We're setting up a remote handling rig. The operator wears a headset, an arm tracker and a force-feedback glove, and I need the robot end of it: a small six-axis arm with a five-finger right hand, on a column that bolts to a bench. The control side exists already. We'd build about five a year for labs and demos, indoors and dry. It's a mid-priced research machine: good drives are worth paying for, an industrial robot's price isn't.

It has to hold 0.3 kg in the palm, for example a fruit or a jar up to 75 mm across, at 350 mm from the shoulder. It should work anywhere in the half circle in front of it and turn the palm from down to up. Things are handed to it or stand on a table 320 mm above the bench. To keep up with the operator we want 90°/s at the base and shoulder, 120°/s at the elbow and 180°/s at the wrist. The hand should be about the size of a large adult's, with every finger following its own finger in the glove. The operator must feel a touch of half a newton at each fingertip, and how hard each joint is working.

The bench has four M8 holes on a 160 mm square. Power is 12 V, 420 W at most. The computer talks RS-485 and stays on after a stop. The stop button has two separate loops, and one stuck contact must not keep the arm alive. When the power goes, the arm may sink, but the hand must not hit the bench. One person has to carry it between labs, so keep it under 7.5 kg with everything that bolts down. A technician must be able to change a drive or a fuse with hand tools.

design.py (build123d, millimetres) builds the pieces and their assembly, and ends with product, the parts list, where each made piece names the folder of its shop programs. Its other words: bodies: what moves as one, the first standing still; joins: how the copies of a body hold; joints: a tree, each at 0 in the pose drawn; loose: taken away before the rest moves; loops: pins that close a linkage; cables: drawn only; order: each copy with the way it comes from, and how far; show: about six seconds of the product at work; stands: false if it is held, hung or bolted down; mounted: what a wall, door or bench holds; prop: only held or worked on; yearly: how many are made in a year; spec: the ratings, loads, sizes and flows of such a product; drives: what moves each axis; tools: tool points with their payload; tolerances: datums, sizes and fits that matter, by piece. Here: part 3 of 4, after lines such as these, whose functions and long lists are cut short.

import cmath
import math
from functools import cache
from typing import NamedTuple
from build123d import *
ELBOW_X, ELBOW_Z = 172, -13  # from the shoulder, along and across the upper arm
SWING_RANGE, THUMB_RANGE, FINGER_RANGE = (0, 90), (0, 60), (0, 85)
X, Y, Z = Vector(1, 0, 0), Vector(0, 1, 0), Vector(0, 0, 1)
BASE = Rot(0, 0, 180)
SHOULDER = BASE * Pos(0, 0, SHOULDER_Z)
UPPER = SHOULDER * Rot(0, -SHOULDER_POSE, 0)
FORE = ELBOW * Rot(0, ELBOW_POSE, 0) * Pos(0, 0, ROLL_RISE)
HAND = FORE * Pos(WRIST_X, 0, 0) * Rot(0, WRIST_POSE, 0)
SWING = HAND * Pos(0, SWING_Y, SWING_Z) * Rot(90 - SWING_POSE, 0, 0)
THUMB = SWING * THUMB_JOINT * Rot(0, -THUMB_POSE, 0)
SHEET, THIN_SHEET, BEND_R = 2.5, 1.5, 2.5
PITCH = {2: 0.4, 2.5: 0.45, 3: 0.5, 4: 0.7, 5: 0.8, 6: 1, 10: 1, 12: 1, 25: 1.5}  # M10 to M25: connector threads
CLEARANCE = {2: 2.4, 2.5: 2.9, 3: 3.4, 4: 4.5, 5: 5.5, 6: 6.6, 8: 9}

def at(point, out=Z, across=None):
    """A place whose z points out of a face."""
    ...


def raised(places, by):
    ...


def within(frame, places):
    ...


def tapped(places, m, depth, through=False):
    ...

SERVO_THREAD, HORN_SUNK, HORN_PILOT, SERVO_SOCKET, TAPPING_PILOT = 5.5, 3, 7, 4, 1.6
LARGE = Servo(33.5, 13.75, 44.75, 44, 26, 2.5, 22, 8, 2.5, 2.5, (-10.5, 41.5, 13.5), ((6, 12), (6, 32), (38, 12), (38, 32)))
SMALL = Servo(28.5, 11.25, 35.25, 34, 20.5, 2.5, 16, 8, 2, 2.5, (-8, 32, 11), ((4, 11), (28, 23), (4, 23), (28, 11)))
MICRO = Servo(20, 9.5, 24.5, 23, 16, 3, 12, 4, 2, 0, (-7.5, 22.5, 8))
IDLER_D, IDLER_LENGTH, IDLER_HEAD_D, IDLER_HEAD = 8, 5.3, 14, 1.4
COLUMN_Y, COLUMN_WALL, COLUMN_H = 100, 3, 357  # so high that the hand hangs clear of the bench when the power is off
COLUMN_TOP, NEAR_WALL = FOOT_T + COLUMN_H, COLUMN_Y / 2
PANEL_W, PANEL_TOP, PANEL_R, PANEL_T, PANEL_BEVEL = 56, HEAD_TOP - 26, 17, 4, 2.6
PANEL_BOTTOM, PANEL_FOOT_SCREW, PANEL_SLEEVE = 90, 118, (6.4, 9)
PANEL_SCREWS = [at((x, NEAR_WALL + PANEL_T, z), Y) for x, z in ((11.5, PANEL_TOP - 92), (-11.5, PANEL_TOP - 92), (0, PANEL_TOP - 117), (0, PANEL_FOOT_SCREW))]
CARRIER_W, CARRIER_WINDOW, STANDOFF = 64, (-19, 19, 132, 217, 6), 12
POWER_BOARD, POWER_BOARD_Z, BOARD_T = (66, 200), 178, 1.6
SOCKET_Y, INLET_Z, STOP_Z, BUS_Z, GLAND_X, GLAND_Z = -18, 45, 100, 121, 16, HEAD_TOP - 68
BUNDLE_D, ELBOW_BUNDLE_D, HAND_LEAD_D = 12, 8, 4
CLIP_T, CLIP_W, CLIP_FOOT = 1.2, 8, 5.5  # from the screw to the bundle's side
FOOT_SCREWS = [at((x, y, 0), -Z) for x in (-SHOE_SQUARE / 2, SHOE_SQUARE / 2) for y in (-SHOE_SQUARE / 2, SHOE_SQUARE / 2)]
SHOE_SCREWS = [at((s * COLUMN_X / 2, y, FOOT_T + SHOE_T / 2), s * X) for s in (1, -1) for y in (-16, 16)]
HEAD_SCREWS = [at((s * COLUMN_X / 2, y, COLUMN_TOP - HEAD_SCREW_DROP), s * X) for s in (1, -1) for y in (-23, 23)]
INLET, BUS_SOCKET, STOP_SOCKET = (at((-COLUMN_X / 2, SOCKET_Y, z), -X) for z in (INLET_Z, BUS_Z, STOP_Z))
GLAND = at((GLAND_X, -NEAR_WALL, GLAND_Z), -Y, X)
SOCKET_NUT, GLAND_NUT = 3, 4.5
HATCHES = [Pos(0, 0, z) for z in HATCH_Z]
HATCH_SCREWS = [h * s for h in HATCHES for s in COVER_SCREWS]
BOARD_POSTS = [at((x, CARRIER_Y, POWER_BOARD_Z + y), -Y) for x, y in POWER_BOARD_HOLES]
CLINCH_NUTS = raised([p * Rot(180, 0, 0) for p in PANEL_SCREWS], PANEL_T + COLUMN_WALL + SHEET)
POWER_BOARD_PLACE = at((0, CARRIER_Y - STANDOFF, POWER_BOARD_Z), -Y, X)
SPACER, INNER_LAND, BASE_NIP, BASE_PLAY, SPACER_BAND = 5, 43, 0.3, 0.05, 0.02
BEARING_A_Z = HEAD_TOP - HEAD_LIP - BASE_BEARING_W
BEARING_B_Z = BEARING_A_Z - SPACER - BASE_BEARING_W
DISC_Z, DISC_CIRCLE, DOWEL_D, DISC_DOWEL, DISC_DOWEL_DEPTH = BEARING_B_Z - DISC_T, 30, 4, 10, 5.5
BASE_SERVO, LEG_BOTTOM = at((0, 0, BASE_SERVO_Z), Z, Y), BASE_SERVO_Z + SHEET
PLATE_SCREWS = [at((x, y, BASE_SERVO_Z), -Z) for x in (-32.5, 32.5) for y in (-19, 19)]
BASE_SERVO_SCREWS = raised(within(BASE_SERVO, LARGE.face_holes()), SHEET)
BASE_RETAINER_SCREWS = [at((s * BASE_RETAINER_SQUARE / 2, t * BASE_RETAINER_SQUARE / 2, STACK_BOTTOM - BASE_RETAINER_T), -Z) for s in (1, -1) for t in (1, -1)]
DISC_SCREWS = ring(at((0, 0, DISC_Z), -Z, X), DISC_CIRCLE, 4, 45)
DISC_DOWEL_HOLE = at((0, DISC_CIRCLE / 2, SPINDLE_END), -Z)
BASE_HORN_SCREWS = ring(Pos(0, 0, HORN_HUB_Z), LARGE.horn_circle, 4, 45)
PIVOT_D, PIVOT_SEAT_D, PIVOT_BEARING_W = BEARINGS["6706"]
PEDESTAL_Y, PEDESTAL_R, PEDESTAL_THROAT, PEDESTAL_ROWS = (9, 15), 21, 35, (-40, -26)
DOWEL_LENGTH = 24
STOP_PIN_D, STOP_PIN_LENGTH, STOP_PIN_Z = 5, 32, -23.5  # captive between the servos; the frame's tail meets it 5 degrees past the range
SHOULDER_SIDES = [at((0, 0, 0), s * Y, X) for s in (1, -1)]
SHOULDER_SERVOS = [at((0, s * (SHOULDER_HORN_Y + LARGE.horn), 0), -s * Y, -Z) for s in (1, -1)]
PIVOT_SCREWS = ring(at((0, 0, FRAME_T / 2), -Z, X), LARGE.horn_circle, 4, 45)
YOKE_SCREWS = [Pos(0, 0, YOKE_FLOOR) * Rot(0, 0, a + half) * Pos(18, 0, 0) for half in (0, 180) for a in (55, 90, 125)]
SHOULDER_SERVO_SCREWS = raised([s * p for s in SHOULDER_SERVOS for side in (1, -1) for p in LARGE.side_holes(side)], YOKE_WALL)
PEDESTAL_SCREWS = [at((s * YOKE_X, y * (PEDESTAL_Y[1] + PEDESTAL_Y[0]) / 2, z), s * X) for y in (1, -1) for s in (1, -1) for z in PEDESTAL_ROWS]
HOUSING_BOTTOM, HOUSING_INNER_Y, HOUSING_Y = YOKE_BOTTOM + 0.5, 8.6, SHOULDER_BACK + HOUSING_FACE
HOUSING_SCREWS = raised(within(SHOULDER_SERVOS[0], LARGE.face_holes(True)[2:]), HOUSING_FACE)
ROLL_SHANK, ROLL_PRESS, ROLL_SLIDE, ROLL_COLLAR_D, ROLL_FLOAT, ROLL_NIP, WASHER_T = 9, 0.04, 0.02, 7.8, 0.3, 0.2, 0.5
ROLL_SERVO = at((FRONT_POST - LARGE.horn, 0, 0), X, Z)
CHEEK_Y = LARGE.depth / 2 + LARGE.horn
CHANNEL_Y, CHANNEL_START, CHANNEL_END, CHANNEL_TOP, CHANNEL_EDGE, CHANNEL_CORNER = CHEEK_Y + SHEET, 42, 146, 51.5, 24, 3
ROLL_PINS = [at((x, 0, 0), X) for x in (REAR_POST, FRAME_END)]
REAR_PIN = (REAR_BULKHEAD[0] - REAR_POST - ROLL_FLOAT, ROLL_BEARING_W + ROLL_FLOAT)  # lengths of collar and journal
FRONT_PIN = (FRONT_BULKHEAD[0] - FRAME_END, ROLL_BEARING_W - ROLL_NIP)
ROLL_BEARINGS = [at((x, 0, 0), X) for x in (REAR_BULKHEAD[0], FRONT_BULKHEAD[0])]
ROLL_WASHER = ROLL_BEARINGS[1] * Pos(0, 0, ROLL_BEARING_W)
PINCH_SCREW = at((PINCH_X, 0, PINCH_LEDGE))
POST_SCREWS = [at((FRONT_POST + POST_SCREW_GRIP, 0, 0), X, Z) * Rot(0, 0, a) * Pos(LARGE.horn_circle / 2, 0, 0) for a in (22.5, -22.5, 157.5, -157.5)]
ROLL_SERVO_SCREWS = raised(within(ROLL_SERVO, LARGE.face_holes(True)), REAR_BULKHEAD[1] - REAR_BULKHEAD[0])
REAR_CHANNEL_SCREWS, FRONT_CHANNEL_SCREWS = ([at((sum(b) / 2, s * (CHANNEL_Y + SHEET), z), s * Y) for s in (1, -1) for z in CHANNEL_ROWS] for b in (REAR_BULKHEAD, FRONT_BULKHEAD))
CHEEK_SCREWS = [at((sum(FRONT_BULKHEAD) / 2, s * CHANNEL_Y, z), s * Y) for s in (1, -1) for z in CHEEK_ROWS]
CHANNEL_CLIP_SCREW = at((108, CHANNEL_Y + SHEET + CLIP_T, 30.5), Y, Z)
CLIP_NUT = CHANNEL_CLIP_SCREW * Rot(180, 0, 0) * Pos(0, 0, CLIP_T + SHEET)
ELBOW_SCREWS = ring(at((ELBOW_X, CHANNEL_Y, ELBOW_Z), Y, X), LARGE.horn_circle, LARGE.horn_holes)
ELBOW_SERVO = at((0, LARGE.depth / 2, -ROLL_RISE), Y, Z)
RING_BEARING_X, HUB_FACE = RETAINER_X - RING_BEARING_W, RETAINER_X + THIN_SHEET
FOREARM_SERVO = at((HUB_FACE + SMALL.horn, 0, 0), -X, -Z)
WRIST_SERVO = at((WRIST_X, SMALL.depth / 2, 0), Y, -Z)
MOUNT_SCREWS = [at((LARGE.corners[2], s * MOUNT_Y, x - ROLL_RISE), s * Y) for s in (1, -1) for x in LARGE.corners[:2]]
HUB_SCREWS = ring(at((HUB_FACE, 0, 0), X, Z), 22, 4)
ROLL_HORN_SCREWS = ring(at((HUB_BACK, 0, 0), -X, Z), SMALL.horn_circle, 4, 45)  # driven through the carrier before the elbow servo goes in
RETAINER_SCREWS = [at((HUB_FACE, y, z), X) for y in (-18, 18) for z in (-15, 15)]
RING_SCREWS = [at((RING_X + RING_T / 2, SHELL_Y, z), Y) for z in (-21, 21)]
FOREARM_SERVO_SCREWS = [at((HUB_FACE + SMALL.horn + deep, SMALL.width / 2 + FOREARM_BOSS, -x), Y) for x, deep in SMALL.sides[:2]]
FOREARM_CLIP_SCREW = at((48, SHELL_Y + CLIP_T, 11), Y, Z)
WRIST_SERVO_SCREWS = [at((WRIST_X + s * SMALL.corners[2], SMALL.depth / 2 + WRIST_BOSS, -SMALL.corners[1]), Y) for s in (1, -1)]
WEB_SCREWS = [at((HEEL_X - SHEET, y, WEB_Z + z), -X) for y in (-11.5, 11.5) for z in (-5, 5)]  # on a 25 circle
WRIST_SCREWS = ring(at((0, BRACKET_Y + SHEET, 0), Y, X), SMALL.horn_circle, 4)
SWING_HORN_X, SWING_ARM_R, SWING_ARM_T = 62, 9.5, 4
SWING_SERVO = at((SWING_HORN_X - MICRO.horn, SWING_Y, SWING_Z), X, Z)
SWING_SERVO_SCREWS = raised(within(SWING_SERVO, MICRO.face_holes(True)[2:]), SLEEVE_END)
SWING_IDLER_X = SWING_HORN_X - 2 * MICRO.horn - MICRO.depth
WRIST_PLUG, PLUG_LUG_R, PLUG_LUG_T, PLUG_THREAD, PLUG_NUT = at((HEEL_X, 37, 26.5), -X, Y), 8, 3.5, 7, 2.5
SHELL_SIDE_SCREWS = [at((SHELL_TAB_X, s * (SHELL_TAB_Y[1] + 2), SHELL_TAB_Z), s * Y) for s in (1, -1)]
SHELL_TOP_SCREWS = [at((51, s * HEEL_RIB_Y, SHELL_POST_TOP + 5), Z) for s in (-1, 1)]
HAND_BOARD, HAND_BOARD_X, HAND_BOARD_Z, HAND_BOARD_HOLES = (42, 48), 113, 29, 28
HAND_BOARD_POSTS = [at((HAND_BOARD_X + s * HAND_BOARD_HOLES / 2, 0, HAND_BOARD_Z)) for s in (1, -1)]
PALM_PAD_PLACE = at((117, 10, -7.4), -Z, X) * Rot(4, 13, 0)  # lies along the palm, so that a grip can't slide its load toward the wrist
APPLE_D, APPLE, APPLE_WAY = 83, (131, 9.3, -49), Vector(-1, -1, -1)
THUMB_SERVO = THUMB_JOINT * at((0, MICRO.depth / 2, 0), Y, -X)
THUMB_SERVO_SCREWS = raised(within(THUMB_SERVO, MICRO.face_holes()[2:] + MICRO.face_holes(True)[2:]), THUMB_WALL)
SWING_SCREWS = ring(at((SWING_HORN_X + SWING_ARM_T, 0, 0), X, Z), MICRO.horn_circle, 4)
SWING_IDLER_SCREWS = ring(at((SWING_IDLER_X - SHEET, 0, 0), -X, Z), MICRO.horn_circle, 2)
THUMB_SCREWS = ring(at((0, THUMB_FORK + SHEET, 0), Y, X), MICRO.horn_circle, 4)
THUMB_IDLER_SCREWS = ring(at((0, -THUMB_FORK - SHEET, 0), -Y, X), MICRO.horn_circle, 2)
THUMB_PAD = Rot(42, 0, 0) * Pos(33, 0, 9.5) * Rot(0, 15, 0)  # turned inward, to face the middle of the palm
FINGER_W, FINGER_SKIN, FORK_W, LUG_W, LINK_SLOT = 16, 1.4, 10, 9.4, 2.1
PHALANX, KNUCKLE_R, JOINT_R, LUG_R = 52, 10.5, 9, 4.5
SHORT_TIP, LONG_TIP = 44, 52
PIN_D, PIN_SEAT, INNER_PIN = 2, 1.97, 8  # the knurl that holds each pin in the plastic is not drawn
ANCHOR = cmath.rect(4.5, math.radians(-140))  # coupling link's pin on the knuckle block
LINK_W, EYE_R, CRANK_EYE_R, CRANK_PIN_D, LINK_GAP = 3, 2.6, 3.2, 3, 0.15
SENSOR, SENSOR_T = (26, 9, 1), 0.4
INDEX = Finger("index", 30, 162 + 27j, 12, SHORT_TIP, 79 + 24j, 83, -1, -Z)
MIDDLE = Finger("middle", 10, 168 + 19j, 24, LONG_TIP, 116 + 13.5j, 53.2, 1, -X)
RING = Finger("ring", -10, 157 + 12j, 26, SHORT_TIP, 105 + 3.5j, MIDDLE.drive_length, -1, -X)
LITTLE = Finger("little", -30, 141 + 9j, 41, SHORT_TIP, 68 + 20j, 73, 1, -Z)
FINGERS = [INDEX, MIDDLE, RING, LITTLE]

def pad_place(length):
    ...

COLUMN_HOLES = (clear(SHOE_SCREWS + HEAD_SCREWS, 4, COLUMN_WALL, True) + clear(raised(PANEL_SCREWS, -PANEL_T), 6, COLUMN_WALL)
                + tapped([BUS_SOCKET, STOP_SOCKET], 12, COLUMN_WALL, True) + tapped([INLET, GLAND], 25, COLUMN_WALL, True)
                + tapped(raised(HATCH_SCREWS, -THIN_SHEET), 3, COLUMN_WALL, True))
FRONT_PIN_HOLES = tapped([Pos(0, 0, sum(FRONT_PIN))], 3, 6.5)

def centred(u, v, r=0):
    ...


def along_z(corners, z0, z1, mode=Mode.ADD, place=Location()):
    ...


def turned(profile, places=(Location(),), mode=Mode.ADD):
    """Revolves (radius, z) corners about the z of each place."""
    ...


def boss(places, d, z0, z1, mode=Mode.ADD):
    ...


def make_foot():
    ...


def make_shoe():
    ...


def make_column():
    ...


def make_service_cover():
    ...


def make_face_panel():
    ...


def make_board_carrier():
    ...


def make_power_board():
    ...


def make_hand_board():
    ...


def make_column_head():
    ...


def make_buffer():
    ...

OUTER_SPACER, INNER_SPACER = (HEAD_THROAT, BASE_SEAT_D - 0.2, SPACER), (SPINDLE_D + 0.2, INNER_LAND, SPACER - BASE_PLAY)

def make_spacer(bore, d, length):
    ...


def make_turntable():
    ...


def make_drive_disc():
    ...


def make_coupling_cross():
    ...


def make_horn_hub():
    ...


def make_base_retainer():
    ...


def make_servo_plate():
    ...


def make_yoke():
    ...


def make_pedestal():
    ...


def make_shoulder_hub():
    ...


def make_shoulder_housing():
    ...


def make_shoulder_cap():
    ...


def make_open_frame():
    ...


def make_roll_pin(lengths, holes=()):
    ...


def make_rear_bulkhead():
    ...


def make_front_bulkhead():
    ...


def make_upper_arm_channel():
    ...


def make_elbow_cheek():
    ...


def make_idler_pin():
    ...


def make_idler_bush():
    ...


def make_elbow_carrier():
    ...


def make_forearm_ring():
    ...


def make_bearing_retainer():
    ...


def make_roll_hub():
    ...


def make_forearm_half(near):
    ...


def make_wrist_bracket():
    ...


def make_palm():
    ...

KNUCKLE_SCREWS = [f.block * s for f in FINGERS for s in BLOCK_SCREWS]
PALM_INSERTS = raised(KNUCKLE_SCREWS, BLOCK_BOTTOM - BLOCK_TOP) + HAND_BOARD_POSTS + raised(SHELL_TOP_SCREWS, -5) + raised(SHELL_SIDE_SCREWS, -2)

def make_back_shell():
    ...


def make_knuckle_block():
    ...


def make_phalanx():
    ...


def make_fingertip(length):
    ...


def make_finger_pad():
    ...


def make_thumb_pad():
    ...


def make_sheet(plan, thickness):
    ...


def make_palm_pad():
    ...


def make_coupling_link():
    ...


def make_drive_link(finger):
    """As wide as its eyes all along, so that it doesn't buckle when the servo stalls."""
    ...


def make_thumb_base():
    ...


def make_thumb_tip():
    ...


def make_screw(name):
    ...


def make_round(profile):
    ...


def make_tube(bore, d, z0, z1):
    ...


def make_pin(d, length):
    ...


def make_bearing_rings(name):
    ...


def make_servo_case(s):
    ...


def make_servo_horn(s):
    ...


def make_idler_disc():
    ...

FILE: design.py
def make_connector(m, thread, body_d, body, bore=0):
    """A panel connector or gland: its thread toward -z, a hexagon and a barrel outside."""
    with BuildPart() as p:
        turned([(0, -thread), (m / 2, -thread), (m / 2, 0), (body_d / 2 - 0.5, 0), (body_d / 2 - 0.5, 4), (body_d / 2, 4), (body_d / 2, body, 1.5), (0, body)])
        with BuildSketch():
            RegularPolygon(body_d / 2, 6, major_radius=False)
        extrude(amount=3)
        if bore:
            boss([Location()], bore, -thread, body, Mode.SUBTRACT)
            along_z(centred(body_d + 6, 0.3), 3.5, body, Mode.SUBTRACT)  # where the gland's halves meet
        else:
            turned([(m / 4, 5), (m / 2 - 1.5, 5), (m / 2 - 1.5, body), (m / 4, body)], mode=Mode.SUBTRACT)
    return p.part


def make_lock_nut(m, flats, height):
    with BuildPart() as p:
        with BuildSketch():
            RegularPolygon(flats / 2, 6, major_radius=False)
            Circle(m / 2, mode=Mode.SUBTRACT)
        extrude(amount=height)
    return p.part


def make_clinch_nut(m, shank, d, height):
    return make_round([(m / 2, -0.9), (shank / 2, -0.9), (shank / 2, 0), (d / 2, 0), (d / 2, height), (m / 2, height)])


def clip_eye(d):
    """The middle of a clip's loop, from under its screw's head; the bundle runs along y."""
    return Vector(CLIP_FOOT + d / 2, 0, d / 2)


def make_clip(d):
    with BuildPart() as p:
        along_z([(-4, -CLIP_W / 2, 3.9), (clip_eye(d).X, -CLIP_W / 2), (clip_eye(d).X, CLIP_W / 2), (-4, CLIP_W / 2, 3.9)], -CLIP_T, 0)
        loop = [at(clip_eye(d), Y)]
        boss(loop, d + 2 * CLIP_T, -CLIP_W / 2, CLIP_W / 2)
        boss(loop, d, -CLIP_W / 2, CLIP_W / 2, Mode.SUBTRACT)
        boss([Location()], CLEARANCE[3], -CLIP_T, 0, Mode.SUBTRACT)
    return p.part


def make_apple():
    r = APPLE_D / 2
    with BuildPart() as p:
        with BuildSketch(Plane.XZ):
            with BuildLine():
                ThreePointArc((0, -r), (r, 0), (0, r))
                Line((0, r), (0, -r))
            make_face()
        revolve(axis=Axis.Z)
    return p.part


# ---------------------------------------------------------------- where the shared pieces sit
def far(places):
    """The same places on the far side of the link."""
    return [at((p.position.X, -p.position.Y, p.position.Z), -Y) for p in places]


LARGE_SERVOS = [BASE * BASE_SERVO, *within(SHOULDER, SHOULDER_SERVOS), UPPER * ROLL_SERVO, FORE * ELBOW_SERVO]
LARGE_HORNS = [BASE * BASE_SERVO, *within(UPPER, SHOULDER_SERVOS), UPPER * ROLL_SERVO * Rot(0, 0, 22.5), UPPER * at((ELBOW_X, LARGE.depth / 2, ELBOW_Z), Y, X)]
SMALL_SERVOS = [FORE * FOREARM_SERVO, FORE * WRIST_SERVO]
SMALL_HORNS = [FORE * FOREARM_SERVO, HAND * at((0, SMALL.depth / 2, 0), Y, X)]
MICRO_SERVOS = [*(HAND * f.servo for f in FINGERS), HAND * SWING_SERVO, SWING * THUMB_SERVO]
MICRO_HORNS = [*(HAND * f.horn for f in FINGERS), SWING * at((SWING_HORN_X - MICRO.horn, 0, 0), X, Z), THUMB * at((0, MICRO.depth / 2, 0), Y, X)]
IDLERS = [LARGE_SERVOS[4] * LARGE.idler, SMALL_SERVOS[1] * SMALL.idler]
IDLER_DISCS = [SWING * at((SWING_IDLER_X + MICRO.horn, 0, 0), -X, Z), THUMB * at((0, -MICRO.depth / 2, 0), -Y, X)]
HOUSINGS = [SHOULDER, SHOULDER * Rot(0, 0, 180)]
TABLE_CLIP = SHOULDER * at((-LARGE.corners[2], -HOUSING_Y - CLIP_T, -LARGE.corners[1]), -Y, -X) * Rot(0, 0, 30)  # under a screw of the far housing
CLIPS = [TABLE_CLIP, UPPER * CHANNEL_CLIP_SCREW, FORE * FOREARM_CLIP_SCREW]
PADS = [*(HAND * f.fingertip * pad_place(f.tip) for f in FINGERS), THUMB * THUMB_PAD]


def pins(points, length):
    return [HAND * at(p + length / 2 * Y, -Y) for p in points]


# Screws into metal, and the lock nuts, go in with medium thread locker, or with one that is safe for plastics where they touch a print; screws into inserts and plastic go in dry
SCREWS = {
    "Foot screw": "ISO10642 M5x20", "Column screw": "ISO10642 M4x10", "Panel screw": "ISO7045 M6x16", "Carrier screw": "ISO7380 M3x6", "Cover screw": "ISO7380 M3x6",
    "Plate screw": "ISO7380 M3x8", "Base servo screw": "ISO7380 M2.5x6", "Base retainer screw": "ISO4762 M3x12", "Disc screw": "ISO10642 M3x12", "Base horn screw": "ISO10642 M2.5x10",
    "Yoke screw": "ISO10642 M3x10",
    "Shoulder servo screw": "ISO7380 M2.5x6", "Pedestal screw": "ISO7380 M3x8", "Housing screw": "ISO7380 M2.5x6", "Table clip screw": "ISO7380 M2.5x8",
    "Shoulder horn screw": "ISO10642 M2.5x10", "Pinch screw": "ISO4762 M4x25", "Roll end screw": "ISO7380 M3x6",
    "Post screw": "ISO4762 M2.5x12", "Roll servo screw": "ISO10642 M2.5x10", "Rear channel screw": "ISO7380 M3x8", "Front channel screw": "ISO7380 M3x10",
    "Cheek screw": "ISO7380 M3x8", "Elbow horn screw": "ISO7380 M2.5x6", "Idler screw": "ISO10642 M3x12", "Elbow servo screw": "ISO10642 M2.5x6",
    "Hub screw": "ISO10642 M3x12", "Roll horn screw": "ISO4762 M2x10", "Retainer screw": "ISO7045 M2x6", "Ring screw": "ISO7380 M3x8",
    "Forearm servo screw": "ISO4762 M2.5x12", "Wrist servo screw": "ISO7380 M2.5x10", "Clip screw": "ISO7380 M3x6", "Wrist horn screw": "ISO7045 M2x6",
    "Heel screw": "ISO7380 M3x8", "Spine screw": "TAPPING 2x10", "Finger servo screw": "TAPPING 2x8", "Knuckle screw": "ISO4762 M2x16", "Swing servo screw": "TAPPING 2x8",
    "Swing horn screw": "ISO7045 M2x8", "Thumb servo screw": "TAPPING 2x8", "Thumb horn screw": "ISO7045 M2x6", "Idler disc screw": "TAPPING 2x5", "Hand board screw": "ISO7045 M2x5",
    "Shell top screw": "ISO7045 M2x8", "Shell side screw": "ISO7045 M2x5",
}


def copies(piece, places):
    return [place * piece for place in places]


def screws(name, places, frame=Location()):
    return copies(make_screw(SCREWS[name]), within(frame, places))


if __name__ == "__main__":
    base_inner, base_outer = make_bearing_rings("6708")
    roll_inner, roll_outer = make_bearing_rings("686")
    pivot_inner, pivot_outer = make_bearing_rings("6706")
    ring_inner, ring_outer = make_bearing_rings("CRB3005")
    pivot_bearings = raised(within(UPPER, SHOULDER_SIDES), PEDESTAL_Y[1] - PIVOT_BEARING_W)
    base_bearings = [Pos(0, 0, z) for z in (BEARING_A_Z, BEARING_B_Z)]
    cheek, short_link = make_elbow_cheek(), make_drive_link(MIDDLE)
    crank_screw = make_round([(0, -4), (1, -4), (1, 0), (CRANK_PIN_D / 2, 0), (CRANK_PIN_D / 2, 1.8), (2.5, 1.8), (2.5, 3.3, 0.4), (1, 3.3), (1, 2.3), (0, 2.3)])
    assembly = Compound(children=[
        BASE * make_foot(),  # Foot-1
        BASE * make_shoe(),  # Column shoe-1
        *screws("Foot screw", FOOT_SCREWS, BASE),  # Foot screw
        BASE * make_column(),  # Column-1
        *screws("Column screw", SHOE_SCREWS + HEAD_SCREWS, BASE),  # Column screw
        BASE * make_face_panel(),  # Face panel-1
        *copies(make_tube(*PANEL_SLEEVE, -PANEL_T, 0), within(BASE, PANEL_SCREWS)),  # Panel sleeve
        *screws("Panel screw", PANEL_SCREWS, BASE),  # Panel screw
        BASE * make_board_carrier(),  # Board carrier-1
        *copies(make_clinch_nut(6, 8.7, 11, 4), within(BASE, CLINCH_NUTS)),  # Clinch nut
        *copies(make_tube(3, 4.2, 0, STANDOFF), within(BASE, BOARD_POSTS)),  # Standoff
        BASE * POWER_BOARD_PLACE * make_power_board(),  # Power board-1
        *screws("Carrier screw", raised(BOARD_POSTS, STANDOFF + BOARD_T), BASE),  # Carrier screw
        BASE * INLET * make_connector(25, 10, 30, 16),  # Supply socket-1
        BASE * INLET * Pos(0, 0, -COLUMN_WALL - SOCKET_NUT) * make_lock_nut(25, 30, SOCKET_NUT),  # Supply socket nut-1
        BASE * BUS_SOCKET * make_connector(12, 9, 14, 11),  # Bus socket-1
        BASE * STOP_SOCKET * make_connector(12, 9, 14, 11),  # Stop socket-1
        *copies(make_lock_nut(12, 14, SOCKET_NUT), within(BASE, raised([BUS_SOCKET, STOP_SOCKET], -COLUMN_WALL - SOCKET_NUT))),  # Signal socket nut
        BASE * GLAND * make_connector(25, 8, 29, 20, BUNDLE_D),  # Gland-1
        BASE * GLAND * Pos(0, 0, -COLUMN_WALL - GLAND_NUT) * make_lock_nut(25, 30, GLAND_NUT),  # Gland nut-1
        *copies(make_service_cover(), within(BASE, HATCHES)),  # Service cover
        *screws("Cover screw", HATCH_SCREWS, BASE),  # Cover screw
        BASE * make_column_head(),  # Column head-1
        BASE * make_buffer(),  # Buffer-1
        *copies(base_inner, base_bearings),  # Base bearing inner ring
        *copies(base_outer, base_bearings),  # Base bearing outer ring
        Pos(0, 0, BEARING_A_Z - SPACER) * make_spacer(*OUTER_SPACER),  # Outer spacer-1
        Pos(0, 0, BEARING_A_Z - SPACER) * make_spacer(*INNER_SPACER),  # Inner spacer-1
        BASE * make_turntable(),  # Turntable-1
        BASE * make_base_retainer(),  # Base retainer-1
        *screws("Base retainer screw", BASE_RETAINER_SCREWS, BASE),  # Base retainer screw
        BASE * make_drive_disc(),  # Drive disc-1
        BASE * DISC_DOWEL_HOLE * Pos(0, 0, -DISC_DOWEL_DEPTH) * make_pin(DOWEL_D, DISC_DOWEL),  # Disc dowel-1
        *screws("Disc screw", DISC_SCREWS, BASE),  # Disc screw
        BASE * make_coupling_cross(),  # Coupling cross-1
        BASE * make_horn_hub(),  # Horn hub-1
        BASE * make_servo_plate(),  # Servo plate-1
        *screws("Plate screw", PLATE_SCREWS, BASE),  # Plate screw
        *screws("Base servo screw", BASE_SERVO_SCREWS, BASE),  # Base servo screw
        *screws("Base horn screw", BASE_HORN_SCREWS, BASE),  # Base horn screw
        *copies(make_servo_case(LARGE), LARGE_SERVOS),  # Large servo
        *copies(make_servo_horn(LARGE), LARGE_HORNS),  # Large servo horn
        SHOULDER * make_yoke(),  # Shoulder yoke-1
        *screws("Yoke screw", YOKE_SCREWS, SHOULDER),  # Yoke screw
        *screws("Shoulder servo screw", SHOULDER_SERVO_SCREWS, SHOULDER),  # Shoulder servo screw
        *copies(make_shoulder_housing(), HOUSINGS),  # Shoulder housing
        *screws("Housing screw", [h * s for h in HOUSINGS for s in HOUSING_SCREWS if (h * s).position.Y < 0 or (h * s).position.X < 0]),  # Housing screw
        *screws("Table clip screw", CLIPS[:1]),  # Table clip screw
        *copies(make_shoulder_cap(), [h * at((0, HOUSING_Y, 0), Y) for h in HOUSINGS]),  # Shoulder cap
        UPPER * make_open_frame(),  # Open frame-1
        *copies(make_pedestal(), HOUSINGS),  # Shoulder pedestal
        *screws("Pedestal screw", PEDESTAL_SCREWS, SHOULDER),  # Pedestal screw
        SHOULDER * at((0, -STOP_PIN_LENGTH / 2, STOP_PIN_Z), Y) * make_pin(STOP_PIN_D, STOP_PIN_LENGTH),  # Stop pin-1
        *copies(pivot_inner, pivot_bearings),  # Shoulder bearing inner ring
        *copies(pivot_outer, pivot_bearings),  # Shoulder bearing outer ring
        *copies(make_shoulder_hub(), within(UPPER, SHOULDER_SIDES)),  # Shoulder hub
        *screws("Shoulder horn screw", [side * s for side in SHOULDER_SIDES for s in PIVOT_SCREWS], UPPER),  # Shoulder horn screw
        UPPER * at((LARGE.horn_circle / 2, -DOWEL_LENGTH / 2, 0), Y) * make_pin(DOWEL_D, DOWEL_LENGTH),  # Hub dowel-1
        *screws("Pinch screw", [PINCH_SCREW], UPPER),  # Pinch screw
        UPPER * ROLL_PINS[0] * make_roll_pin(REAR_PIN),  # Rear roll pin-1
        UPPER * ROLL_PINS[1] * make_roll_pin(FRONT_PIN, FRONT_PIN_HOLES),  # Front roll pin-1
        UPPER * ROLL_WASHER * make_tube(3.2, 7, 0, WASHER_T),  # Roll washer-1
        *screws("Roll end screw", raised([ROLL_WASHER], WASHER_T), UPPER),  # Roll end screw
        *copies(roll_inner, within(UPPER, ROLL_BEARINGS)),  # Roll bearing inner ring
        *copies(roll_outer, within(UPPER, ROLL_BEARINGS)),  # Roll bearing outer ring
        *screws("Post screw", POST_SCREWS, UPPER),  # Post screw
        UPPER * make_rear_bulkhead(),  # Rear bulkhead-1
        *screws("Roll servo screw", ROLL_SERVO_SCREWS, UPPER),  # Roll servo screw
        UPPER * make_front_bulkhead(),  # Front bulkhead-1
        UPPER * make_upper_arm_channel(),  # Upper arm channel-1
        UPPER * CLIP_NUT * make_clinch_nut(3, 4.2, 6.3, 1.5),  # Clip nut-1
        *screws("Rear channel screw", REAR_CHANNEL_SCREWS, UPPER),  # Rear channel screw
        *screws("Front channel screw", FRONT_CHANNEL_SCREWS, UPPER),  # Front channel screw
        *copies(cheek, [UPPER, UPPER * Pos(0, -CHEEK_Y - CHANNEL_Y, 0)]),  # Elbow cheek
        *screws("Cheek screw", CHEEK_SCREWS, UPPER),  # Cheek screw
        *screws("Elbow horn screw", ELBOW_SCREWS, UPPER),  # Elbow horn screw
        *copies(make_idler_bush(), IDLERS),  # Idler bush
        *copies(make_idler_pin(), IDLERS),  # Idler pin
        *screws("Idler screw", raised(IDLERS, IDLER_LENGTH + IDLER_HEAD)),  # Idler screw
        FORE * make_elbow_carrier(),  # Elbow carrier-1
        *screws("Elbow servo screw", MOUNT_SCREWS, FORE),  # Elbow servo screw
        FORE * make_forearm_ring(),  # Forearm ring-1
        FORE * at((RING_BEARING_X, 0, 0), X) * ring_inner,  # Forearm bearing inner ring-1
        FORE * at((RING_BEARING_X, 0, 0), X) * ring_outer,  # Forearm bearing outer ring-1
        FORE * make_bearing_retainer(),  # Bearing retainer-1
        *screws("Retainer screw", RETAINER_SCREWS, FORE),  # Retainer screw
        FORE * make_roll_hub(),  # Roll hub-1
        *screws("Hub screw", HUB_SCREWS, FORE),  # Hub screw
        *screws("Roll horn screw", ROLL_HORN_SCREWS, FORE),  # Roll horn screw
        *copies(make_servo_case(SMALL), SMALL_SERVOS),  # Small servo
        *copies(make_servo_horn(SMALL), SMALL_HORNS),  # Small servo horn
        FORE * make_forearm_half(True),  # Forearm near half-1
        FORE * make_forearm_half(False),  # Forearm far half-1
        *screws("Ring screw", RING_SCREWS + far(RING_SCREWS), FORE),  # Ring screw

        *screws("Forearm servo screw", FOREARM_SERVO_SCREWS + far(FOREARM_SERVO_SCREWS), FORE),  # Forearm servo screw
        *screws("Wrist servo screw", WRIST_SERVO_SCREWS + far(WRIST_SERVO_SCREWS), FORE),  # Wrist servo screw
        *copies(make_clip(BUNDLE_D), CLIPS[:2]),  # Bundle clip
        CLIPS[2] * make_clip(ELBOW_BUNDLE_D),  # Forearm clip-1
        *screws("Clip screw", CLIPS[1:]),  # Clip screw
        HAND * make_wrist_bracket(),  # Wrist bracket-1
        *screws("Wrist horn screw", WRIST_SCREWS, HAND),  # Wrist horn screw
        *screws("Heel screw", WEB_SCREWS, HAND),  # Heel screw
        HAND * make_palm(),  # Palm-1
        *copies(make_tube(3, 4, -5, 0), within(HAND, raised(WEB_SCREWS, -SHEET)) + raised(CLIPS[2:], -CLIP_T)),  # Large insert
        *copies(make_tube(2, 3, -3, 0), within(HAND, PALM_INSERTS)),  # Small insert
        HAND * PALM_PAD_PLACE * make_palm_pad(),  # Palm pad-1
        HAND * WRIST_PLUG * make_connector(10, PLUG_THREAD, 13, 13),  # Wrist connector-1
        HAND * WRIST_PLUG * Pos(0, 0, -PLUG_LUG_T - PLUG_NUT) * make_lock_nut(10, 12, PLUG_NUT),  # Connector nut-1
        HAND * Pos(HAND_BOARD_X, 0, HAND_BOARD_Z) * make_hand_board(),  # Hand board-1
        *screws("Hand board screw", raised(HAND_BOARD_POSTS, BOARD_T), HAND),  # Hand board screw
        HAND * make_back_shell(),  # Back shell-1
        *screws("Shell top screw", SHELL_TOP_SCREWS, HAND),  # Shell top screw
        *screws("Shell side screw", SHELL_SIDE_SCREWS, HAND),  # Shell side screw
        *copies(make_servo_case(MICRO), MICRO_SERVOS),  # Micro servo
        *copies(make_servo_horn(MICRO), MICRO_HORNS),  # Micro servo horn
        *screws("Spine screw", INDEX.servo_screws + LITTLE.servo_screws, HAND),  # Spine screw
        *screws("Finger servo screw", MIDDLE.servo_screws + RING.servo_screws, HAND),  # Finger servo screw
        *copies(make_knuckle_block(), [HAND * f.block for f in FINGERS]),  # Knuckle block
        *screws("Knuckle screw", KNUCKLE_SCREWS, HAND),  # Knuckle screw
        *copies(make_phalanx(), [HAND * f.phalanx for f in FINGERS]),  # Phalanx
        *copies(make_fingertip(SHORT_TIP), [HAND * f.fingertip for f in (INDEX, RING, LITTLE)]),  # Short fingertip
        HAND * MIDDLE.fingertip * make_fingertip(LONG_TIP),  # Long fingertip-1
        HAND * INDEX.link(INDEX.crank, INDEX.lever) * make_drive_link(INDEX),  # Index link-1
        *copies(short_link, [HAND * f.link(f.crank, f.lever) for f in (MIDDLE, RING)]),  # Middle link
        HAND * LITTLE.link(LITTLE.crank, LITTLE.lever) * make_drive_link(LITTLE),  # Little link-1
        *copies(make_coupling_link(), [HAND * f.link(f.knuckle + ANCHOR, f.curl) for f in FINGERS]),  # Coupling link
        *copies(crank_screw, [HAND * f.horn * MICRO.horn_ring()[0] for f in FINGERS]),  # Crank screw
        *copies(make_pin(PIN_D, FINGER_W), pins([f.point(p) for f in FINGERS for p in (f.knuckle, f.joint)], FINGER_W)),  # Joint pin
        *copies(make_pin(PIN_D, FINGER_W), pins([f.point(f.lever) for f in FINGERS], FINGER_W)),  # Lever pin
        *copies(make_pin(PIN_D, INNER_PIN), pins([f.point(p) for f in FINGERS for p in (f.knuckle + ANCHOR, f.curl)], INNER_PIN)),  # Coupling pin
        *copies(make_sheet(SENSOR, SENSOR_T), PADS),  # Force sensor
        *copies(make_finger_pad(), PADS[:4]),  # Finger pad
        PADS[4] * make_thumb_pad(),  # Thumb pad-1
        *screws("Swing servo screw", SWING_SERVO_SCREWS, HAND),  # Swing servo screw
        SWING * make_thumb_base(),  # Thumb base-1
        *screws("Swing horn screw", SWING_SCREWS, SWING),  # Swing horn screw
        *screws("Thumb servo screw", THUMB_SERVO_SCREWS, SWING),  # Thumb servo screw
        THUMB * make_thumb_tip(),  # Thumb tip-1
        *screws("Thumb horn screw", THUMB_SCREWS, THUMB),  # Thumb horn screw
        *copies(make_idler_disc(), IDLER_DISCS),  # Idler disc
        *screws("Idler disc screw", within(SWING, SWING_IDLER_SCREWS) + within(THUMB, THUMB_IDLER_SCREWS)),  # Idler disc screw
        HAND * Pos(APPLE) * make_apple(),  # Apple-1
    ])


# ---------------------------------------------------------------- the product
def each(name, *numbers):
    """Copies by name: each("Pin", 3) is Pin-3, each("Pin", 1, 4) is Pin-1 to Pin-4."""
    return [f"{name}-{k}" for k in range(numbers[0], numbers[-1] + 1)]


def spot(frame, point=(0, 0, 0)):
    return [round(v, 4) for v in (frame * Pos(point)).position]


def way(frame, direction):
    return [round(v, 6) for v in ((frame * Pos(direction)).position - frame.position).normalized()]


def threads(holes, male=False):
    return [{"male": male, "d": h.d, "pitch": PITCH[h.d], "from": spot(h.place), "to": spot(h.place, (0, 0, -h.depth))} for h in holes if h.kind == "tap"]


def made(folder, material, finish):
    return {"folder": folder, "material": material, "finish": finish}


def faced(bore, d, length):
    """A spacer's length is held closely from its lower face."""
    land = (bore + d) / 4
    return {"datums": [[land, 0, 0], [bore / 2, 0, length / 2]], "features": [{"at": [land, 0, length], "place": SPACER_BAND}]}


def connector(name, m, thread, grams):
    return {"bought": name, "material": "brass", "finish": "nickel", "grams": grams, "threads": threads(tapped([Location()], m, thread), True)}


def lock_nut(m, height, grams):
    return {"bought": f"panel lock nut M{m}x{PITCH[m]}", "material": "brass", "finish": "nickel", "grams": grams, "threads": threads(tapped([Pos(0, 0, height)], m, height))}


def servo_pieces(size, servo, name, grams):
    return {f"{size} servo": {"bought": name, "finish": "#1c1c1e plastic", "grams": round(0.94 * grams, 1), "threads": threads(servo.case_holes)},
            f"{size} servo horn": {"bought": name, "material": "aluminium", "finish": "black paint", "grams": round(0.06 * grams, 1),
                                   "threads": threads(tapped(servo.horn_ring(), servo.horn_m, servo.horn + HORN_SUNK))}}


def bearing_pieces(name, bought, grams):
    return {f"{name} bearing {part} ring": {"bought": bought, "finish": "steel", "grams": round(grams * share, 1)} for part, share in (("inner", 0.4), ("outer", 0.6))}


def hinge(name, on, moves, frame, point, axis, limits=None, pose=0):
    joint = {"name": name, "type": "hinge", "on": on, "moves": moves, "at": spot(frame, point), "axis": way(frame, axis)}
    return joint | ({"range": [limit - pose for limit in limits]} if limits else {})


STALL, CONTINUOUS = {"Large": 10.6, "Small": 4.1, "Micro": 1.0}, 0.2  # N m at 12 V; the servos' maker allows a fifth of it for steady loads


def drive(joint, size, number, speed, times=1):
    peak = STALL[size] * times
    return {"joint": joint, "by": servo(size, number), "rated": round(CONTINUOUS * peak, 2), "peak": round(peak, 2), "speed": speed, "brake": False}


def put(names, frame=None, side=None, travel=25):
    return {"put": [names] if isinstance(names, str) else names} | ({"from": way(frame, side), "travel": travel} if frame else {})


def servo(size, number):
    return [f"{size} servo-{number}", f"{size} servo horn-{number}"]


def bearing(name, number):
    return [f"{name} bearing inner ring-{number}", f"{name} bearing outer ring-{number}"]


def idler(number, frame, side):
    return [put(f"Idler pin-{number}", frame, side, 12), put(f"Idler screw-{number}", frame, side, 16)]


def group(name, *steps):
    return {"group": name, "steps": list(steps)}


TIPS = ["Short fingertip-1", "Long fingertip-1", "Short fingertip-2", "Short fingertip-3"]
LINKS = ["Index link-1", "Middle link-1", "Middle link-2", "Little link-1"]
SERVO_SCREWS = [each("Spine screw", 1, 2), each("Finger servo screw", 1, 2), each("Finger servo screw", 3, 4), each("Spine screw", 3, 4)]


def finger_bodies(n, f):
    return {f"{f.name} horn": [f"Micro servo horn-{n}", f"Crank screw-{n}"], f"{f.name} link": [LINKS[n - 1]], f"{f.name} coupler": [f"Coupling link-{n}"],
            f"{f.name} phalanx": [f"Phalanx-{n}", *each("Joint pin", 2 * n - 1, 2 * n), f"Lever pin-{n}"],
            f"{f.name} tip": [TIPS[n - 1], f"Coupling pin-{2 * n}", f"Force sensor-{n}", f"Finger pad-{n}"]}


def finger_joints(f):
    return [hinge(f.name, "hand", f"{f.name} phalanx", HAND, f.point(f.knuckle), Y, FINGER_RANGE, f.pose),
            hinge(f"{f.name} curl", f"{f.name} phalanx", f"{f.name} tip", HAND, f.point(f.joint), Y),
            hinge(f"{f.name} anchor", "hand", f"{f.name} coupler", HAND, f.point(f.knuckle + ANCHOR), Y),
            hinge(f"{f.name} crank", "hand", f"{f.name} horn", HAND, f.point(f.servo_axis), Y),
            hinge(f"{f.name} lever", f"{f.name} phalanx", f"{f.name} link", HAND, f.point(f.lever), Y)]


def finger_loops(f):
    return [{"between": [f"{f.name} {a}", f"{f.name} {b}"], "at": spot(HAND, f.point(p)), "axis": way(HAND, Y)} for a, b, p in (("link", "horn", f.crank), ("coupler", "tip", f.curl))]


def finger_joins(n):
    return ([[pin, f"Phalanx-{n}", "press"] for pin in (*each("Joint pin", 2 * n - 1, 2 * n), f"Lever pin-{n}")]
            + [[f"Coupling pin-{2 * n - 1}", f"Knuckle block-{n}", "press"], [f"Coupling pin-{2 * n}", TIPS[n - 1], "press"]])


def finger_steps(n, f):
    tip, phalanx, pad = HAND * f.fingertip, HAND * f.phalanx, PADS[n - 1]
    along = f.point(f.curl) - f.point(f.knuckle + ANCHOR)
    return [group(f"{f.name} tip", put(TIPS[n - 1]), put(f"Force sensor-{n}", pad, Z, 8), put(f"Finger pad-{n}", pad, Z, 8),
                  put(f"Coupling link-{n}", HAND, -along, 20), put(f"Coupling pin-{2 * n}", HAND, Y, 14)),
            group(f"{f.name} finger", put(f"Phalanx-{n}"), put(f"@{f.name} tip", phalanx, X, 80), put(f"Joint pin-{2 * n}", HAND, Y, 22),
                  put(f"Knuckle block-{n}", HAND, -X, 25), put(f"Coupling pin-{2 * n - 1}", HAND, -Y, 22), put(f"Joint pin-{2 * n - 1}", HAND, Y, 22),
                  put(LINKS[n - 1], HAND, Z, 20), put(f"Lever pin-{n}", HAND, Y, 22), put(servo("Micro", n), HAND, f.side * Y, 15), put(f"Crank screw-{n}", HAND, -f.side * Y, 12))]


def finger_fitting(n, f):
    return [put(f"@{f.name} finger", HAND, Z, 70), put(each("Knuckle screw", 2 * n - 1, 2 * n), HAND, Z, 20), put(SERVO_SCREWS[n - 1], HAND, f.side * Y, 12)]


def cable(d, finish, *stops):
    """Stops are (body, frame, point) or (body, frame, point, direction)."""
    points = [Vector(spot(frame, point)) for _, frame, point, *_ in stops]
    chords = [(b - a).normalized() for a, b in zip(points, points[1:])]
    smooth = [chords[0], *(a + b for a, b in zip(chords, chords[1:])), chords[-1]]
    return {"d": d, "finish": finish, "through": [[s[0], list(p), way(s[1], Vector(s[3])) if len(s) > 3 else list(t.normalized())] for s, p, t in zip(stops, points, smooth)]}


def on(body, frame, *points):
    """Stops on one body; a point may be (point, direction)."""
    return [(body, frame, *p) if len(p) == 2 else (body, frame, p) for p in points]


def plugged(body, socket):
    return [(body, socket, (0, 0, 1.5), -Z), (body, socket, (0, 0, -SERVO_SOCKET), -Z)]


def clipped(body, number, side, heading=1):
    """Where the harness passes a face of a clip."""
    eye = clip_eye(ELBOW_BUNDLE_D if body == "forearm" else BUNDLE_D)
    return [(body, CLIPS[number], eye + side * CLIP_W / 2 * Y, heading * Y)]


# Sockets on the two boards, from each board's middle
OUTLETS = ("base", "near shoulder", "upper arm roll", "elbow", "wrist", "far shoulder", "forearm roll", "hand")
OUTLET_PITCH, OUTLET_ROWS, SUPPLY_PITCH = 14, (76, 57), 10.9  # the supply plug is an XT90
POWER_SOCKETS = {"supply": (0, -75.5), "stop": (0, -63), "bus": (0, -54), **{name: ((k % 4 - 1.5) * OUTLET_PITCH, OUTLET_ROWS[k // 4]) for k, name in enumerate(OUTLETS)}}
HAND_SOCKETS = {"inlet": (-7, 11), "index": (-13, 19.5), "thumb bend": (0, 19.5), "middle": (13, 19.5), "little": (-13, -19.5), "thumb swing": (0, -19.5), "ring": (13, -19.5)}
SENSOR_SOCKETS = {"index": (16.5, 12.8), "middle": (16.5, 6.4), "ring": (16.5, -6.4), "little": (16.5, -12.8), "thumb": (-16.5, -7)}


def power_socket(name, leaving=True):
    return on("column", BASE * POWER_BOARD_PLACE, ((*POWER_SOCKETS[name], BOARD_T), Z if leaving else -Z))


def hand_socket(xy, leaving=True):
    return on("hand", HAND * Pos(HAND_BOARD_X, 0, HAND_BOARD_Z), ((*xy, BOARD_T), Z if leaving else -Z), ((*xy, BOARD_T + 6), Z if leaving else -Z))[::1 if leaving else -1]


def sensor_end(body, pad, depth):
    return on(body, pad, ((-SENSOR[0] / 2 - 1, 0, -depth), Z), ((-SENSOR[0] / 2, 0, 0), Z))


def sensor_wire(n, f, *knuckle):
    lane, loop = -3.3, 20 if f is INDEX else 13
    return cable(1, WIRE, *hand_socket(SENSOR_SOCKETS[f.name]), *on("hand", HAND, *knuckle),
                 *on(f"{f.name} phalanx", HAND * f.phalanx, (3, lane, 7.5), ((11, lane, 3.5), X), ((31, lane, 3), X), (40, lane, 9), (PHALANX - 3, -2.8, loop)),
                 *on(f"{f.name} tip", HAND * f.fingertip, (5, -1.5, loop + 3), (f.tip - 32, 0, 15)), *sensor_end(f"{f.name} tip", PADS[n - 1], 9))


def outlet_lead(name):
    x, y = POWER_SOCKETS[name]
    return cable(2, WIRE, *power_socket(name), *on("column", BASE, (round(0.7 * x + 4), 10, POWER_BOARD_Z + y + 8), (round(0.3 * x + 10), -18, GLAND_Z - 28), ((GLAND_X, 8 - NEAR_WALL, GLAND_Z), -Y)))


WIRE, SLEEVE, RED, BROWN = "black rubber", "#101012 plastic", "#a3483c plastic", "#7a5a48 plastic"
# Supply: 12 V 35 A from outside, through the supply socket (50 A), two cores of 6 mm2 and an XT90 plug, to the power board. All thirteen servos stalled draw 5 x 4.4 + 2 x 2.3 + 6 x 0.88 = 31.9 A.
#   The board splits it into two rails, each behind a 20 A fuse and two 30 A relays in series: base, both shoulders and wrist (15.5 A), and upper arm roll, elbow, forearm roll and hand (16.4 A).
#   The stop button has two loops, on the stop socket: one carries the coils of both first relays, the other those of both second relays, so one welded contact doesn't keep a rail alive.
#   The computer keeps its own supply, and comes in on the bus socket: RS-485, and a line from each rail that is high only when both its relays have dropped. It won't start the arm without both.
#   The servos have no brakes: when stop or a power cut drops the relays, their back contacts put a resistor across the rails, and the motors brake as generators through their bridges' diodes.
#   The shoulder then sinks onto the buffer, and the forearm comes to hang clear of the bench; a work table under the hand catches it sooner, at that braked speed.
#   Each arm servo holds its driver and encoder, and has an outlet, a 5 A fuse and an unspliced four-way lead (0.5 mm2, keyed 5 A plugs) of its own.
#   The hand's outlet (6.3 A, 0.75 mm2) reaches the hand board through the wrist connector. That board feeds each hand servo by a 1.5 A fuse and a three-way lead,
#   bridges RS-485 to their TTL bus, and makes 5 V for itself and the five force sensors. There are no fans.
#   The split gland and the three clips grip the wrap, and nothing slides: each stretch between them is longer than its joints' whole ranges need.
CABLES = [
    *[cable(5, finish, *on("column", BASE * INLET * Pos(0, 0, -10), ((0, 0, 0), -Z)), *on("column", BASE, (x - 6, -4, 44), (x, 22, 56)),
            *on("column", BASE * POWER_BOARD_PLACE, ((x, -POWER_BOARD[1] / 2, BOARD_T + 2.6), Y))) for x, finish in ((-SUPPLY_PITCH / 2, RED), (SUPPLY_PITCH / 2, WIRE))],
    cable(3, WIRE, *on("column", BASE * BUS_SOCKET, ((0, 0, -9), -Z)), *on("column", BASE, (-14, -13, 122), (-2, 5, 124)), *power_socket("bus", False)),
    cable(3, WIRE, *on("column", BASE * STOP_SOCKET, ((0, 0, -9), -Z)), *on("column", BASE, (-14, -13, 103), (-2, 5, 113)), *power_socket("stop", False)),
    cable(2, WIRE, *power_socket("base"), *on("column", BASE, (-21, 8, 264), (-16, -23, 286), (-4, -29, 303)), *plugged("column", LARGE_SERVOS[0] * LARGE.socket(-1))),
    *[outlet_lead(name) for name in OUTLETS[1:]],
    cable(BUNDLE_D, SLEEVE, *on("column", BASE * GLAND, ((0, 0, -8), Z), ((0, 0, 20), Z)),
          *on("column", BASE, ((GLAND_X, -130, GLAND_Z), -Y), (14, -172, 288), (9, -190, 246), (3, -172, 204), (-3, -130, 186), (-9, -88, 204), ((-12, -70, 246), Z), ((-13, -70, 347), Z)),
          *clipped("turntable", 0, 1, -1), *clipped("turntable", 0, -1, -1)),
    cable(BUNDLE_D, SLEEVE, *clipped("turntable", 0, -1, -1), *on("turntable", SHOULDER, (-48, -53, -13), (-72, 0, -10), (-65, 51, -37), (-24, 74, -56), (16, 74, -49), (39, 65, -25)),
          *on("upper arm", UPPER, (50, 47, -3), (77, 38, 33)), *clipped("upper arm", 1, -1), *clipped("upper arm", 1, 1)),
    cable(2, WIRE, *clipped("turntable", 0, -1, -1), *on("turntable", SHOULDER, (-33, -60, -33), (-34, -20, -38), (-31, 25, -26), (-25, 42, 4), (-23, 42, 29), (-8, 39, 34)),
          *plugged("turntable", LARGE_SERVOS[1] * LARGE.socket(-1))),
    cable(2, WIRE, *clipped("turntable", 0, -1, -1), *on("turntable", SHOULDER, (-24, -69, -29), (-2, -68, -24), (25, -64, -22), (31, -52, -5), (23, -43, 27), (8, -39, 33)),
          *plugged("turntable", LARGE_SERVOS[2] * LARGE.socket(-1))),
    cable(2, WIRE, *clipped("upper arm", 1, -1, -1), *on("upper arm", UPPER, (91, 35, 35), (81, 28, 17), (75, 22, 2), (72, 21, -18), (71, 8, -25)), *plugged("upper arm", LARGE_SERVOS[3] * LARGE.socket(-1))),
    # Bows to the thumb side follow elbow, forearm roll and wrist
    cable(2, WIRE, *clipped("upper arm", 1, 1), *on("upper arm", UPPER, (128, 43, 41), (146, 64, 34), (164, 73, 28)), *on("elbow", FORE, (15, 58, 17), (19, 34, 25), (12, 16, 28), (3, 4, 25)),
          *plugged("elbow", LARGE_SERVOS[4] * LARGE.socket(1))),
    cable(ELBOW_BUNDLE_D, SLEEVE, *clipped("upper arm", 1, 1), *on("upper arm", UPPER, (134, 48, 40), (143, 76, 37), (151, 106, 32), (175, 118, 27)),
          *on("forearm", FORE, (10, 102, 15), (13, 70, 16), (22, 42, 19)), *clipped("forearm", 2, -1), *clipped("forearm", 2, 1)),
    cable(2, WIRE, *clipped("forearm", 2, 1), *on("forearm", FORE, (64, 24, 21), (62, 6, 23)), *plugged("forearm", SMALL_SERVOS[0] * SMALL.socket(-1))),
    cable(2, WIRE, *clipped("forearm", 2, 1), *on("forearm", FORE, (64, 24, 21), (72, 14, 22), (83, 4, 23)), *plugged("forearm", SMALL_SERVOS[1] * SMALL.socket(-1))),
    cable(HAND_LEAD_D, SLEEVE, *clipped("forearm", 2, 1), *on("forearm", FORE, (62, 34, 21), (67, 47, 21), (70, 61, 22), (79, 67, 23)),
          *on("hand", HAND, (-2, 62, 25), (2, 51, 26), (7, 41, 26)), *on("hand", HAND * WRIST_PLUG, ((0, 0, 13), -Z))),
    cable(2.5, WIRE, *on("hand", HAND * WRIST_PLUG, ((0, 0, -PLUG_THREAD), -Z)), *on("hand", HAND, (49, 33, 28), (61, 23, 32), (78, 14, 40), (97, 12, 48)), *hand_socket(HAND_SOCKETS["inlet"], False)),
    cable(1.4, WIRE, *hand_socket(HAND_SOCKETS["index"]), *on("hand", HAND, (95, 16, 46), (88, 9, 40), (92, 8, 28), (97, 7, 17)), *plugged("hand", MICRO_SERVOS[0] * MICRO.socket(-1))),
    cable(1.4, WIRE, *hand_socket(HAND_SOCKETS["middle"]), *on("hand", HAND, (120, 23, 45), (107, 31, 39)), *plugged("hand", MICRO_SERVOS[1] * MICRO.socket(-1))),
    cable(1.4, WIRE, *hand_socket(HAND_SOCKETS["ring"]), *on("hand", HAND, (119, -23, 45), (99, -32, 36)), *plugged("hand", MICRO_SERVOS[2] * MICRO.socket(1))),
    cable(1.4, WIRE, *hand_socket(HAND_SOCKETS["little"]), *on("hand", HAND, (94, -15, 45), (86, -9, 36), (88, -7, 13)), *plugged("hand", MICRO_SERVOS[3] * MICRO.socket(1))),
    cable(1.4, BROWN, *hand_socket(HAND_SOCKETS["thumb swing"]), *on("hand", HAND, (106, -14, 46), (80, 2, 42), (60, 21, 34), (54, 38, 29), (50, 53, 22), (43, 58, 9)),
          *plugged("hand", MICRO_SERVOS[4] * MICRO.socket(-1))),
    cable(1.4, RED, *hand_socket(HAND_SOCKETS["thumb bend"]), *on("hand", HAND, (106, 19, 46), (80, 19, 41), (63, 25, 34), (55, 38, 29), (55, 51, 21), (61, 59, 7), (71, 67, -12)),
          *on("thumb base", SWING, (64, 23, -32), (60, 12, -35), (65, 0, -27), (77, -6, -23), (84, -8, -29)), *plugged("thumb base", MICRO_SERVOS[5] * MICRO.socket(1))),
    cable(1.4, BROWN, *hand_socket(HAND_SOCKETS["thumb bend"]), *on("hand", HAND, (106, 18, 46), (79, 17, 42), (62, 24, 34), (53, 38, 30), (52, 52, 21), (56, 60, 7), (64, 67, -13)),
          *on("thumb base", SWING, (60, 22, -32), (57, 11, -35), (63, 0, -26), (77, -5, -22), (84, -7, -29)), *plugged("thumb base", MICRO_SERVOS[5] * MICRO.socket(1))),
    sensor_wire(1, INDEX, (133, 17, 43), (142, 25, 41), (147, 27, 42), (153, 27, 46), (158, 27, 47), (164, 27, 44)),
    sensor_wire(2, MIDDLE, (135, 7, 43), (150, 7, 38), (165, 7, 32)),
    sensor_wire(3, RING, (135, -9, 44), (148, -14, 35), (158, -14, 25)),
    sensor_wire(4, LITTLE, (133, -19, 44), (139, -30, 37), (144, -34, 25)),
    cable(1, WIRE, *hand_socket(SENSOR_SOCKETS["thumb"]), *on("hand", HAND, (89, -3, 45), (70, 8, 38), (58, 22, 31), (46, 42, 24), (36, 58, 15), (32, 63, -4)),
          *on("thumb base", SWING, (33, 17, -26), (36, 10, -39), (44, 2, -53), (55, 0, -64), (76, 0, -71)), *on("thumb tip", THUMB, (11, 1, -13), (16, 0, -5)), *sensor_end("thumb tip", PADS[4], 6)),
]


def pose(seconds, arm, hand):
    axes = ("base", "shoulder", "upper arm roll", "elbow", "forearm roll", "wrist", "index", "middle", "ring", "little", "thumb swing", "thumb bend")
    return {"move": dict(zip(axes, arm + hand)), "seconds": seconds}


GRIP, OPEN = (34, 23, 17, 1, 0, 0), (-10, -22, -24, -35, -40, -5)
NUMBERED = list(enumerate(FINGERS, 1))
MILLED, BENT, BLACK, PRINTED = "aluminium 6061-T6", "aluminium 5052-H32", "black anodised", "#1d1d1f plastic"
BRIGHT_SCREWS = ("Panel screw", "Elbow horn screw", "Wrist horn screw")

product = {
    "name": "Teleoperated arm with five-finger hand",
    "yearly": 5,
    "pieces": {
        "Foot": made("foot", "mild steel S235", "#1b1b1d paint"),
        "Column": made("column", MILLED, BLACK) | {"threads": threads(COLUMN_HOLES)},
        **{name: made(name.lower().replace(" ", "_"), MILLED, BLACK) for name in (
            "Column shoe", "Column head", "Turntable", "Shoulder yoke", "Shoulder pedestal", "Open frame", "Rear bulkhead", "Front bulkhead", "Elbow carrier", "Forearm ring")},
        **{name: made(name.lower().replace(" ", "_"), MILLED, "aluminium") for name in ("Outer spacer", "Inner spacer", "Base retainer", "Drive disc", "Horn hub", "Shoulder hub", "Roll hub")},
        **{name: made(name.lower().replace(" ", "_"), BENT, BLACK) for name in ("Upper arm channel", "Elbow cheek", "Wrist bracket", "Service cover")},
        **{name: made(name.lower().replace(" ", "_"), BENT, "aluminium") for name in ("Board carrier", "Servo plate")},
        **{name: made(name.lower().replace(" ", "_"), "stainless steel 304", "stainless steel") for name in (
            "Bearing retainer", "Index link", "Middle link", "Little link", "Coupling link")},
        **{name: made(name.lower().replace(" ", "_"), "ABS", PRINTED) for name in (
            "Shoulder housing", "Shoulder cap", "Forearm near half", "Forearm far half", "Palm", "Back shell", "Knuckle block", "Phalanx",
            "Short fingertip", "Long fingertip", "Thumb base", "Thumb tip")},
        "Face panel": made("face_panel", "PETG", PRINTED),  # ABS would lift from the bed at this length
        **{name: made(name.lower().replace(" ", "_"), "stainless steel 303", "blackened steel") for name in ("Idler pin", "Rear roll pin", "Front roll pin")},
        "Idler bush": made("idler_bush", "acetal (POM)", "black plastic"),
        "Coupling cross": made("coupling_cross", "acetal (POM)", "black plastic"),
        "Finger pad": made("finger_pad", "rubber EPDM", "black rubber"),
        "Thumb pad": made("thumb_pad", "rubber EPDM", "black rubber"),
        "Palm pad": made("palm_pad", "rubber EPDM", "black rubber"),
        "Buffer": made("buffer", "rubber EPDM", "black rubber"),
        "Power board": made("power_board", "FR4", "green plastic"),
        "Hand board": made("hand_board", "FR4", "green plastic"),
        **servo_pieces("Large", LARGE, "bus servo 12 V 4.4 A, 10.6 N m stall, 272:1 metal gears, 12-bit magnetic encoder, RS-485 (XM540-W270 size)", 165),
        **servo_pieces("Small", SMALL, "bus servo 12 V 2.3 A, 4.1 N m stall, 353:1 metal gears, 12-bit magnetic encoder, RS-485 (XM430-W350 size)", 82),
        **servo_pieces("Micro", MICRO, "micro bus servo 12 V 0.88 A, 1.0 N m stall, 288:1 metal gears, 12-bit magnetic encoder, TTL bus, aluminium horn (XC330-T288 size)", 23),
        "Idler disc": {"bought": "idler disc 16 x 3 for the micro servo", "material": "acetal (POM)", "finish": "black plastic", "grams": 0.8},
        **bearing_pieces("Base", "thin-section ball bearing 6708 ZZ, 40 x 50 x 6", 23),
        **bearing_pieces("Shoulder", "thin-section ball bearing 6706 ZZ, 30 x 37 x 4", 8),
        **bearing_pieces("Forearm", "crossed-roller bearing 30 x 41 x 5, C0 2.8 kN (CRBT305 size)", 21),
        **{f"Roll bearing {part} ring": {"bought": "BEARING 686"} for part in ("inner", "outer")},
        **{name: {"bought": size, "finish": "stainless steel" if name in BRIGHT_SCREWS else "blackened steel"} for name, size in SCREWS.items()},
        "Crank screw": {"bought": "shoulder screw M2x4, shoulder 3 x 1.8, class 12.9", "material": "steel", "finish": "blackened steel", "grams": 0.4, "threads": threads(tapped([Location()], 2, 4), True)},
        "Hub dowel": {"bought": f"ISO2338 {DOWEL_D}x{DOWEL_LENGTH}"},
        "Disc dowel": {"bought": f"ISO2338 {DOWEL_D}x{DISC_DOWEL}"},
        "Stop pin": {"bought": f"ISO2338 {STOP_PIN_D}x{STOP_PIN_LENGTH}"},
        "Roll washer": {"bought": "ISO7089 M3"},
        **{name: {"bought": f"hardened steel hinge pin {PIN_D} x {length}, one end knurled", "material": "hardened steel", "finish": "steel", "grams": grams}
           for name, length, grams in (("Joint pin", FINGER_W, 0.39), ("Lever pin", FINGER_W, 0.39), ("Coupling pin", INNER_PIN, 0.2))},
        "Panel sleeve": {"bought": "steel spacer sleeve 6.4 x 9 x 4", "material": "steel", "finish": "zinc steel", "grams": 1},
        "Clinch nut": {"bought": "CLINCH M6"},
        "Clip nut": {"bought": "CLINCH M3"},
        "Standoff": {"bought": f"STANDOFF M3x{STANDOFF}"},
        "Large insert": {"bought": "INSERT M3x5"},
        "Small insert": {"bought": "INSERT M2x3"},
        "Supply socket": connector("panel socket M25, 2 poles for 6 mm2, keyed, 12 V 50 A", 25, 10, 45),
        "Bus socket": connector("panel socket M12, 5 poles, B-coded, 4 A", 12, 9, 11),
        "Stop socket": connector("panel socket M12, 4 poles, A-coded, 4 A", 12, 9, 11),
        "Gland": connector("split cable gland M25 for 12 mm cable with plugs", 25, 8, 16) | {"material": "PA6", "finish": "black plastic"},
        "Wrist connector": connector("circular plug and panel socket M10, 4 poles, keyed, 12 V 7 A", 10, PLUG_THREAD, 9) | {"finish": "#3a3a3c paint"},
        "Connector nut": lock_nut(10, PLUG_NUT, 1),
        "Signal socket nut": lock_nut(12, SOCKET_NUT, 1.5),
        "Supply socket nut": lock_nut(25, SOCKET_NUT, 7),
        "Gland nut": lock_nut(25, GLAND_NUT, 2) | {"bought": "split lock nut M25x1.5", "material": "PA6", "finish": "black plastic"},
        "Force sensor": {"bought": "film force sensing resistor 9 x 26 x 0.4, two leads, 100 kOhm at 0.2 N to 2 kOhm at 20 N, 5 V 1 mA", "material": "PET", "finish": "black plastic", "grams": 0.15},
        **{name: {"bought": f"nylon P-clip that grips {d} mm cable", "material": "PA6", "finish": "black plastic", "grams": grams}
           for name, d, grams in (("Bundle clip", BUNDLE_D, 0.6), ("Forearm clip", ELBOW_BUNDLE_D, 0.4))},
        "Apple": {"bought": "green apple, 83 mm", "finish": "#8f9a24 plastic", "grams": 250, "prop": True},
    },
    "bodies": {
        "column": ["Foot-1"],
        "turntable": ["Turntable-1", "Drive disc-1", "Large servo horn-1", *each("Base bearing inner ring", 1, 2), "Inner spacer-1", "Disc dowel-1", *each("Disc screw", 1, 4),
                      "Coupling cross-1", "Horn hub-1", *each("Base horn screw", 1, 4), "Shoulder yoke-1",
                      *each("Yoke screw", 1, 6), *each("Large servo", 2, 3), *each("Shoulder servo screw", 1, 16), *each("Shoulder housing", 1, 2), *each("Housing screw", 1, 3), *each("Shoulder cap", 1, 2),
                      *each("Shoulder pedestal", 1, 2), *each("Pedestal screw", 1, 8), *each("Shoulder bearing outer ring", 1, 2), "Stop pin-1", "Bundle clip-1", "Table clip screw-1"],
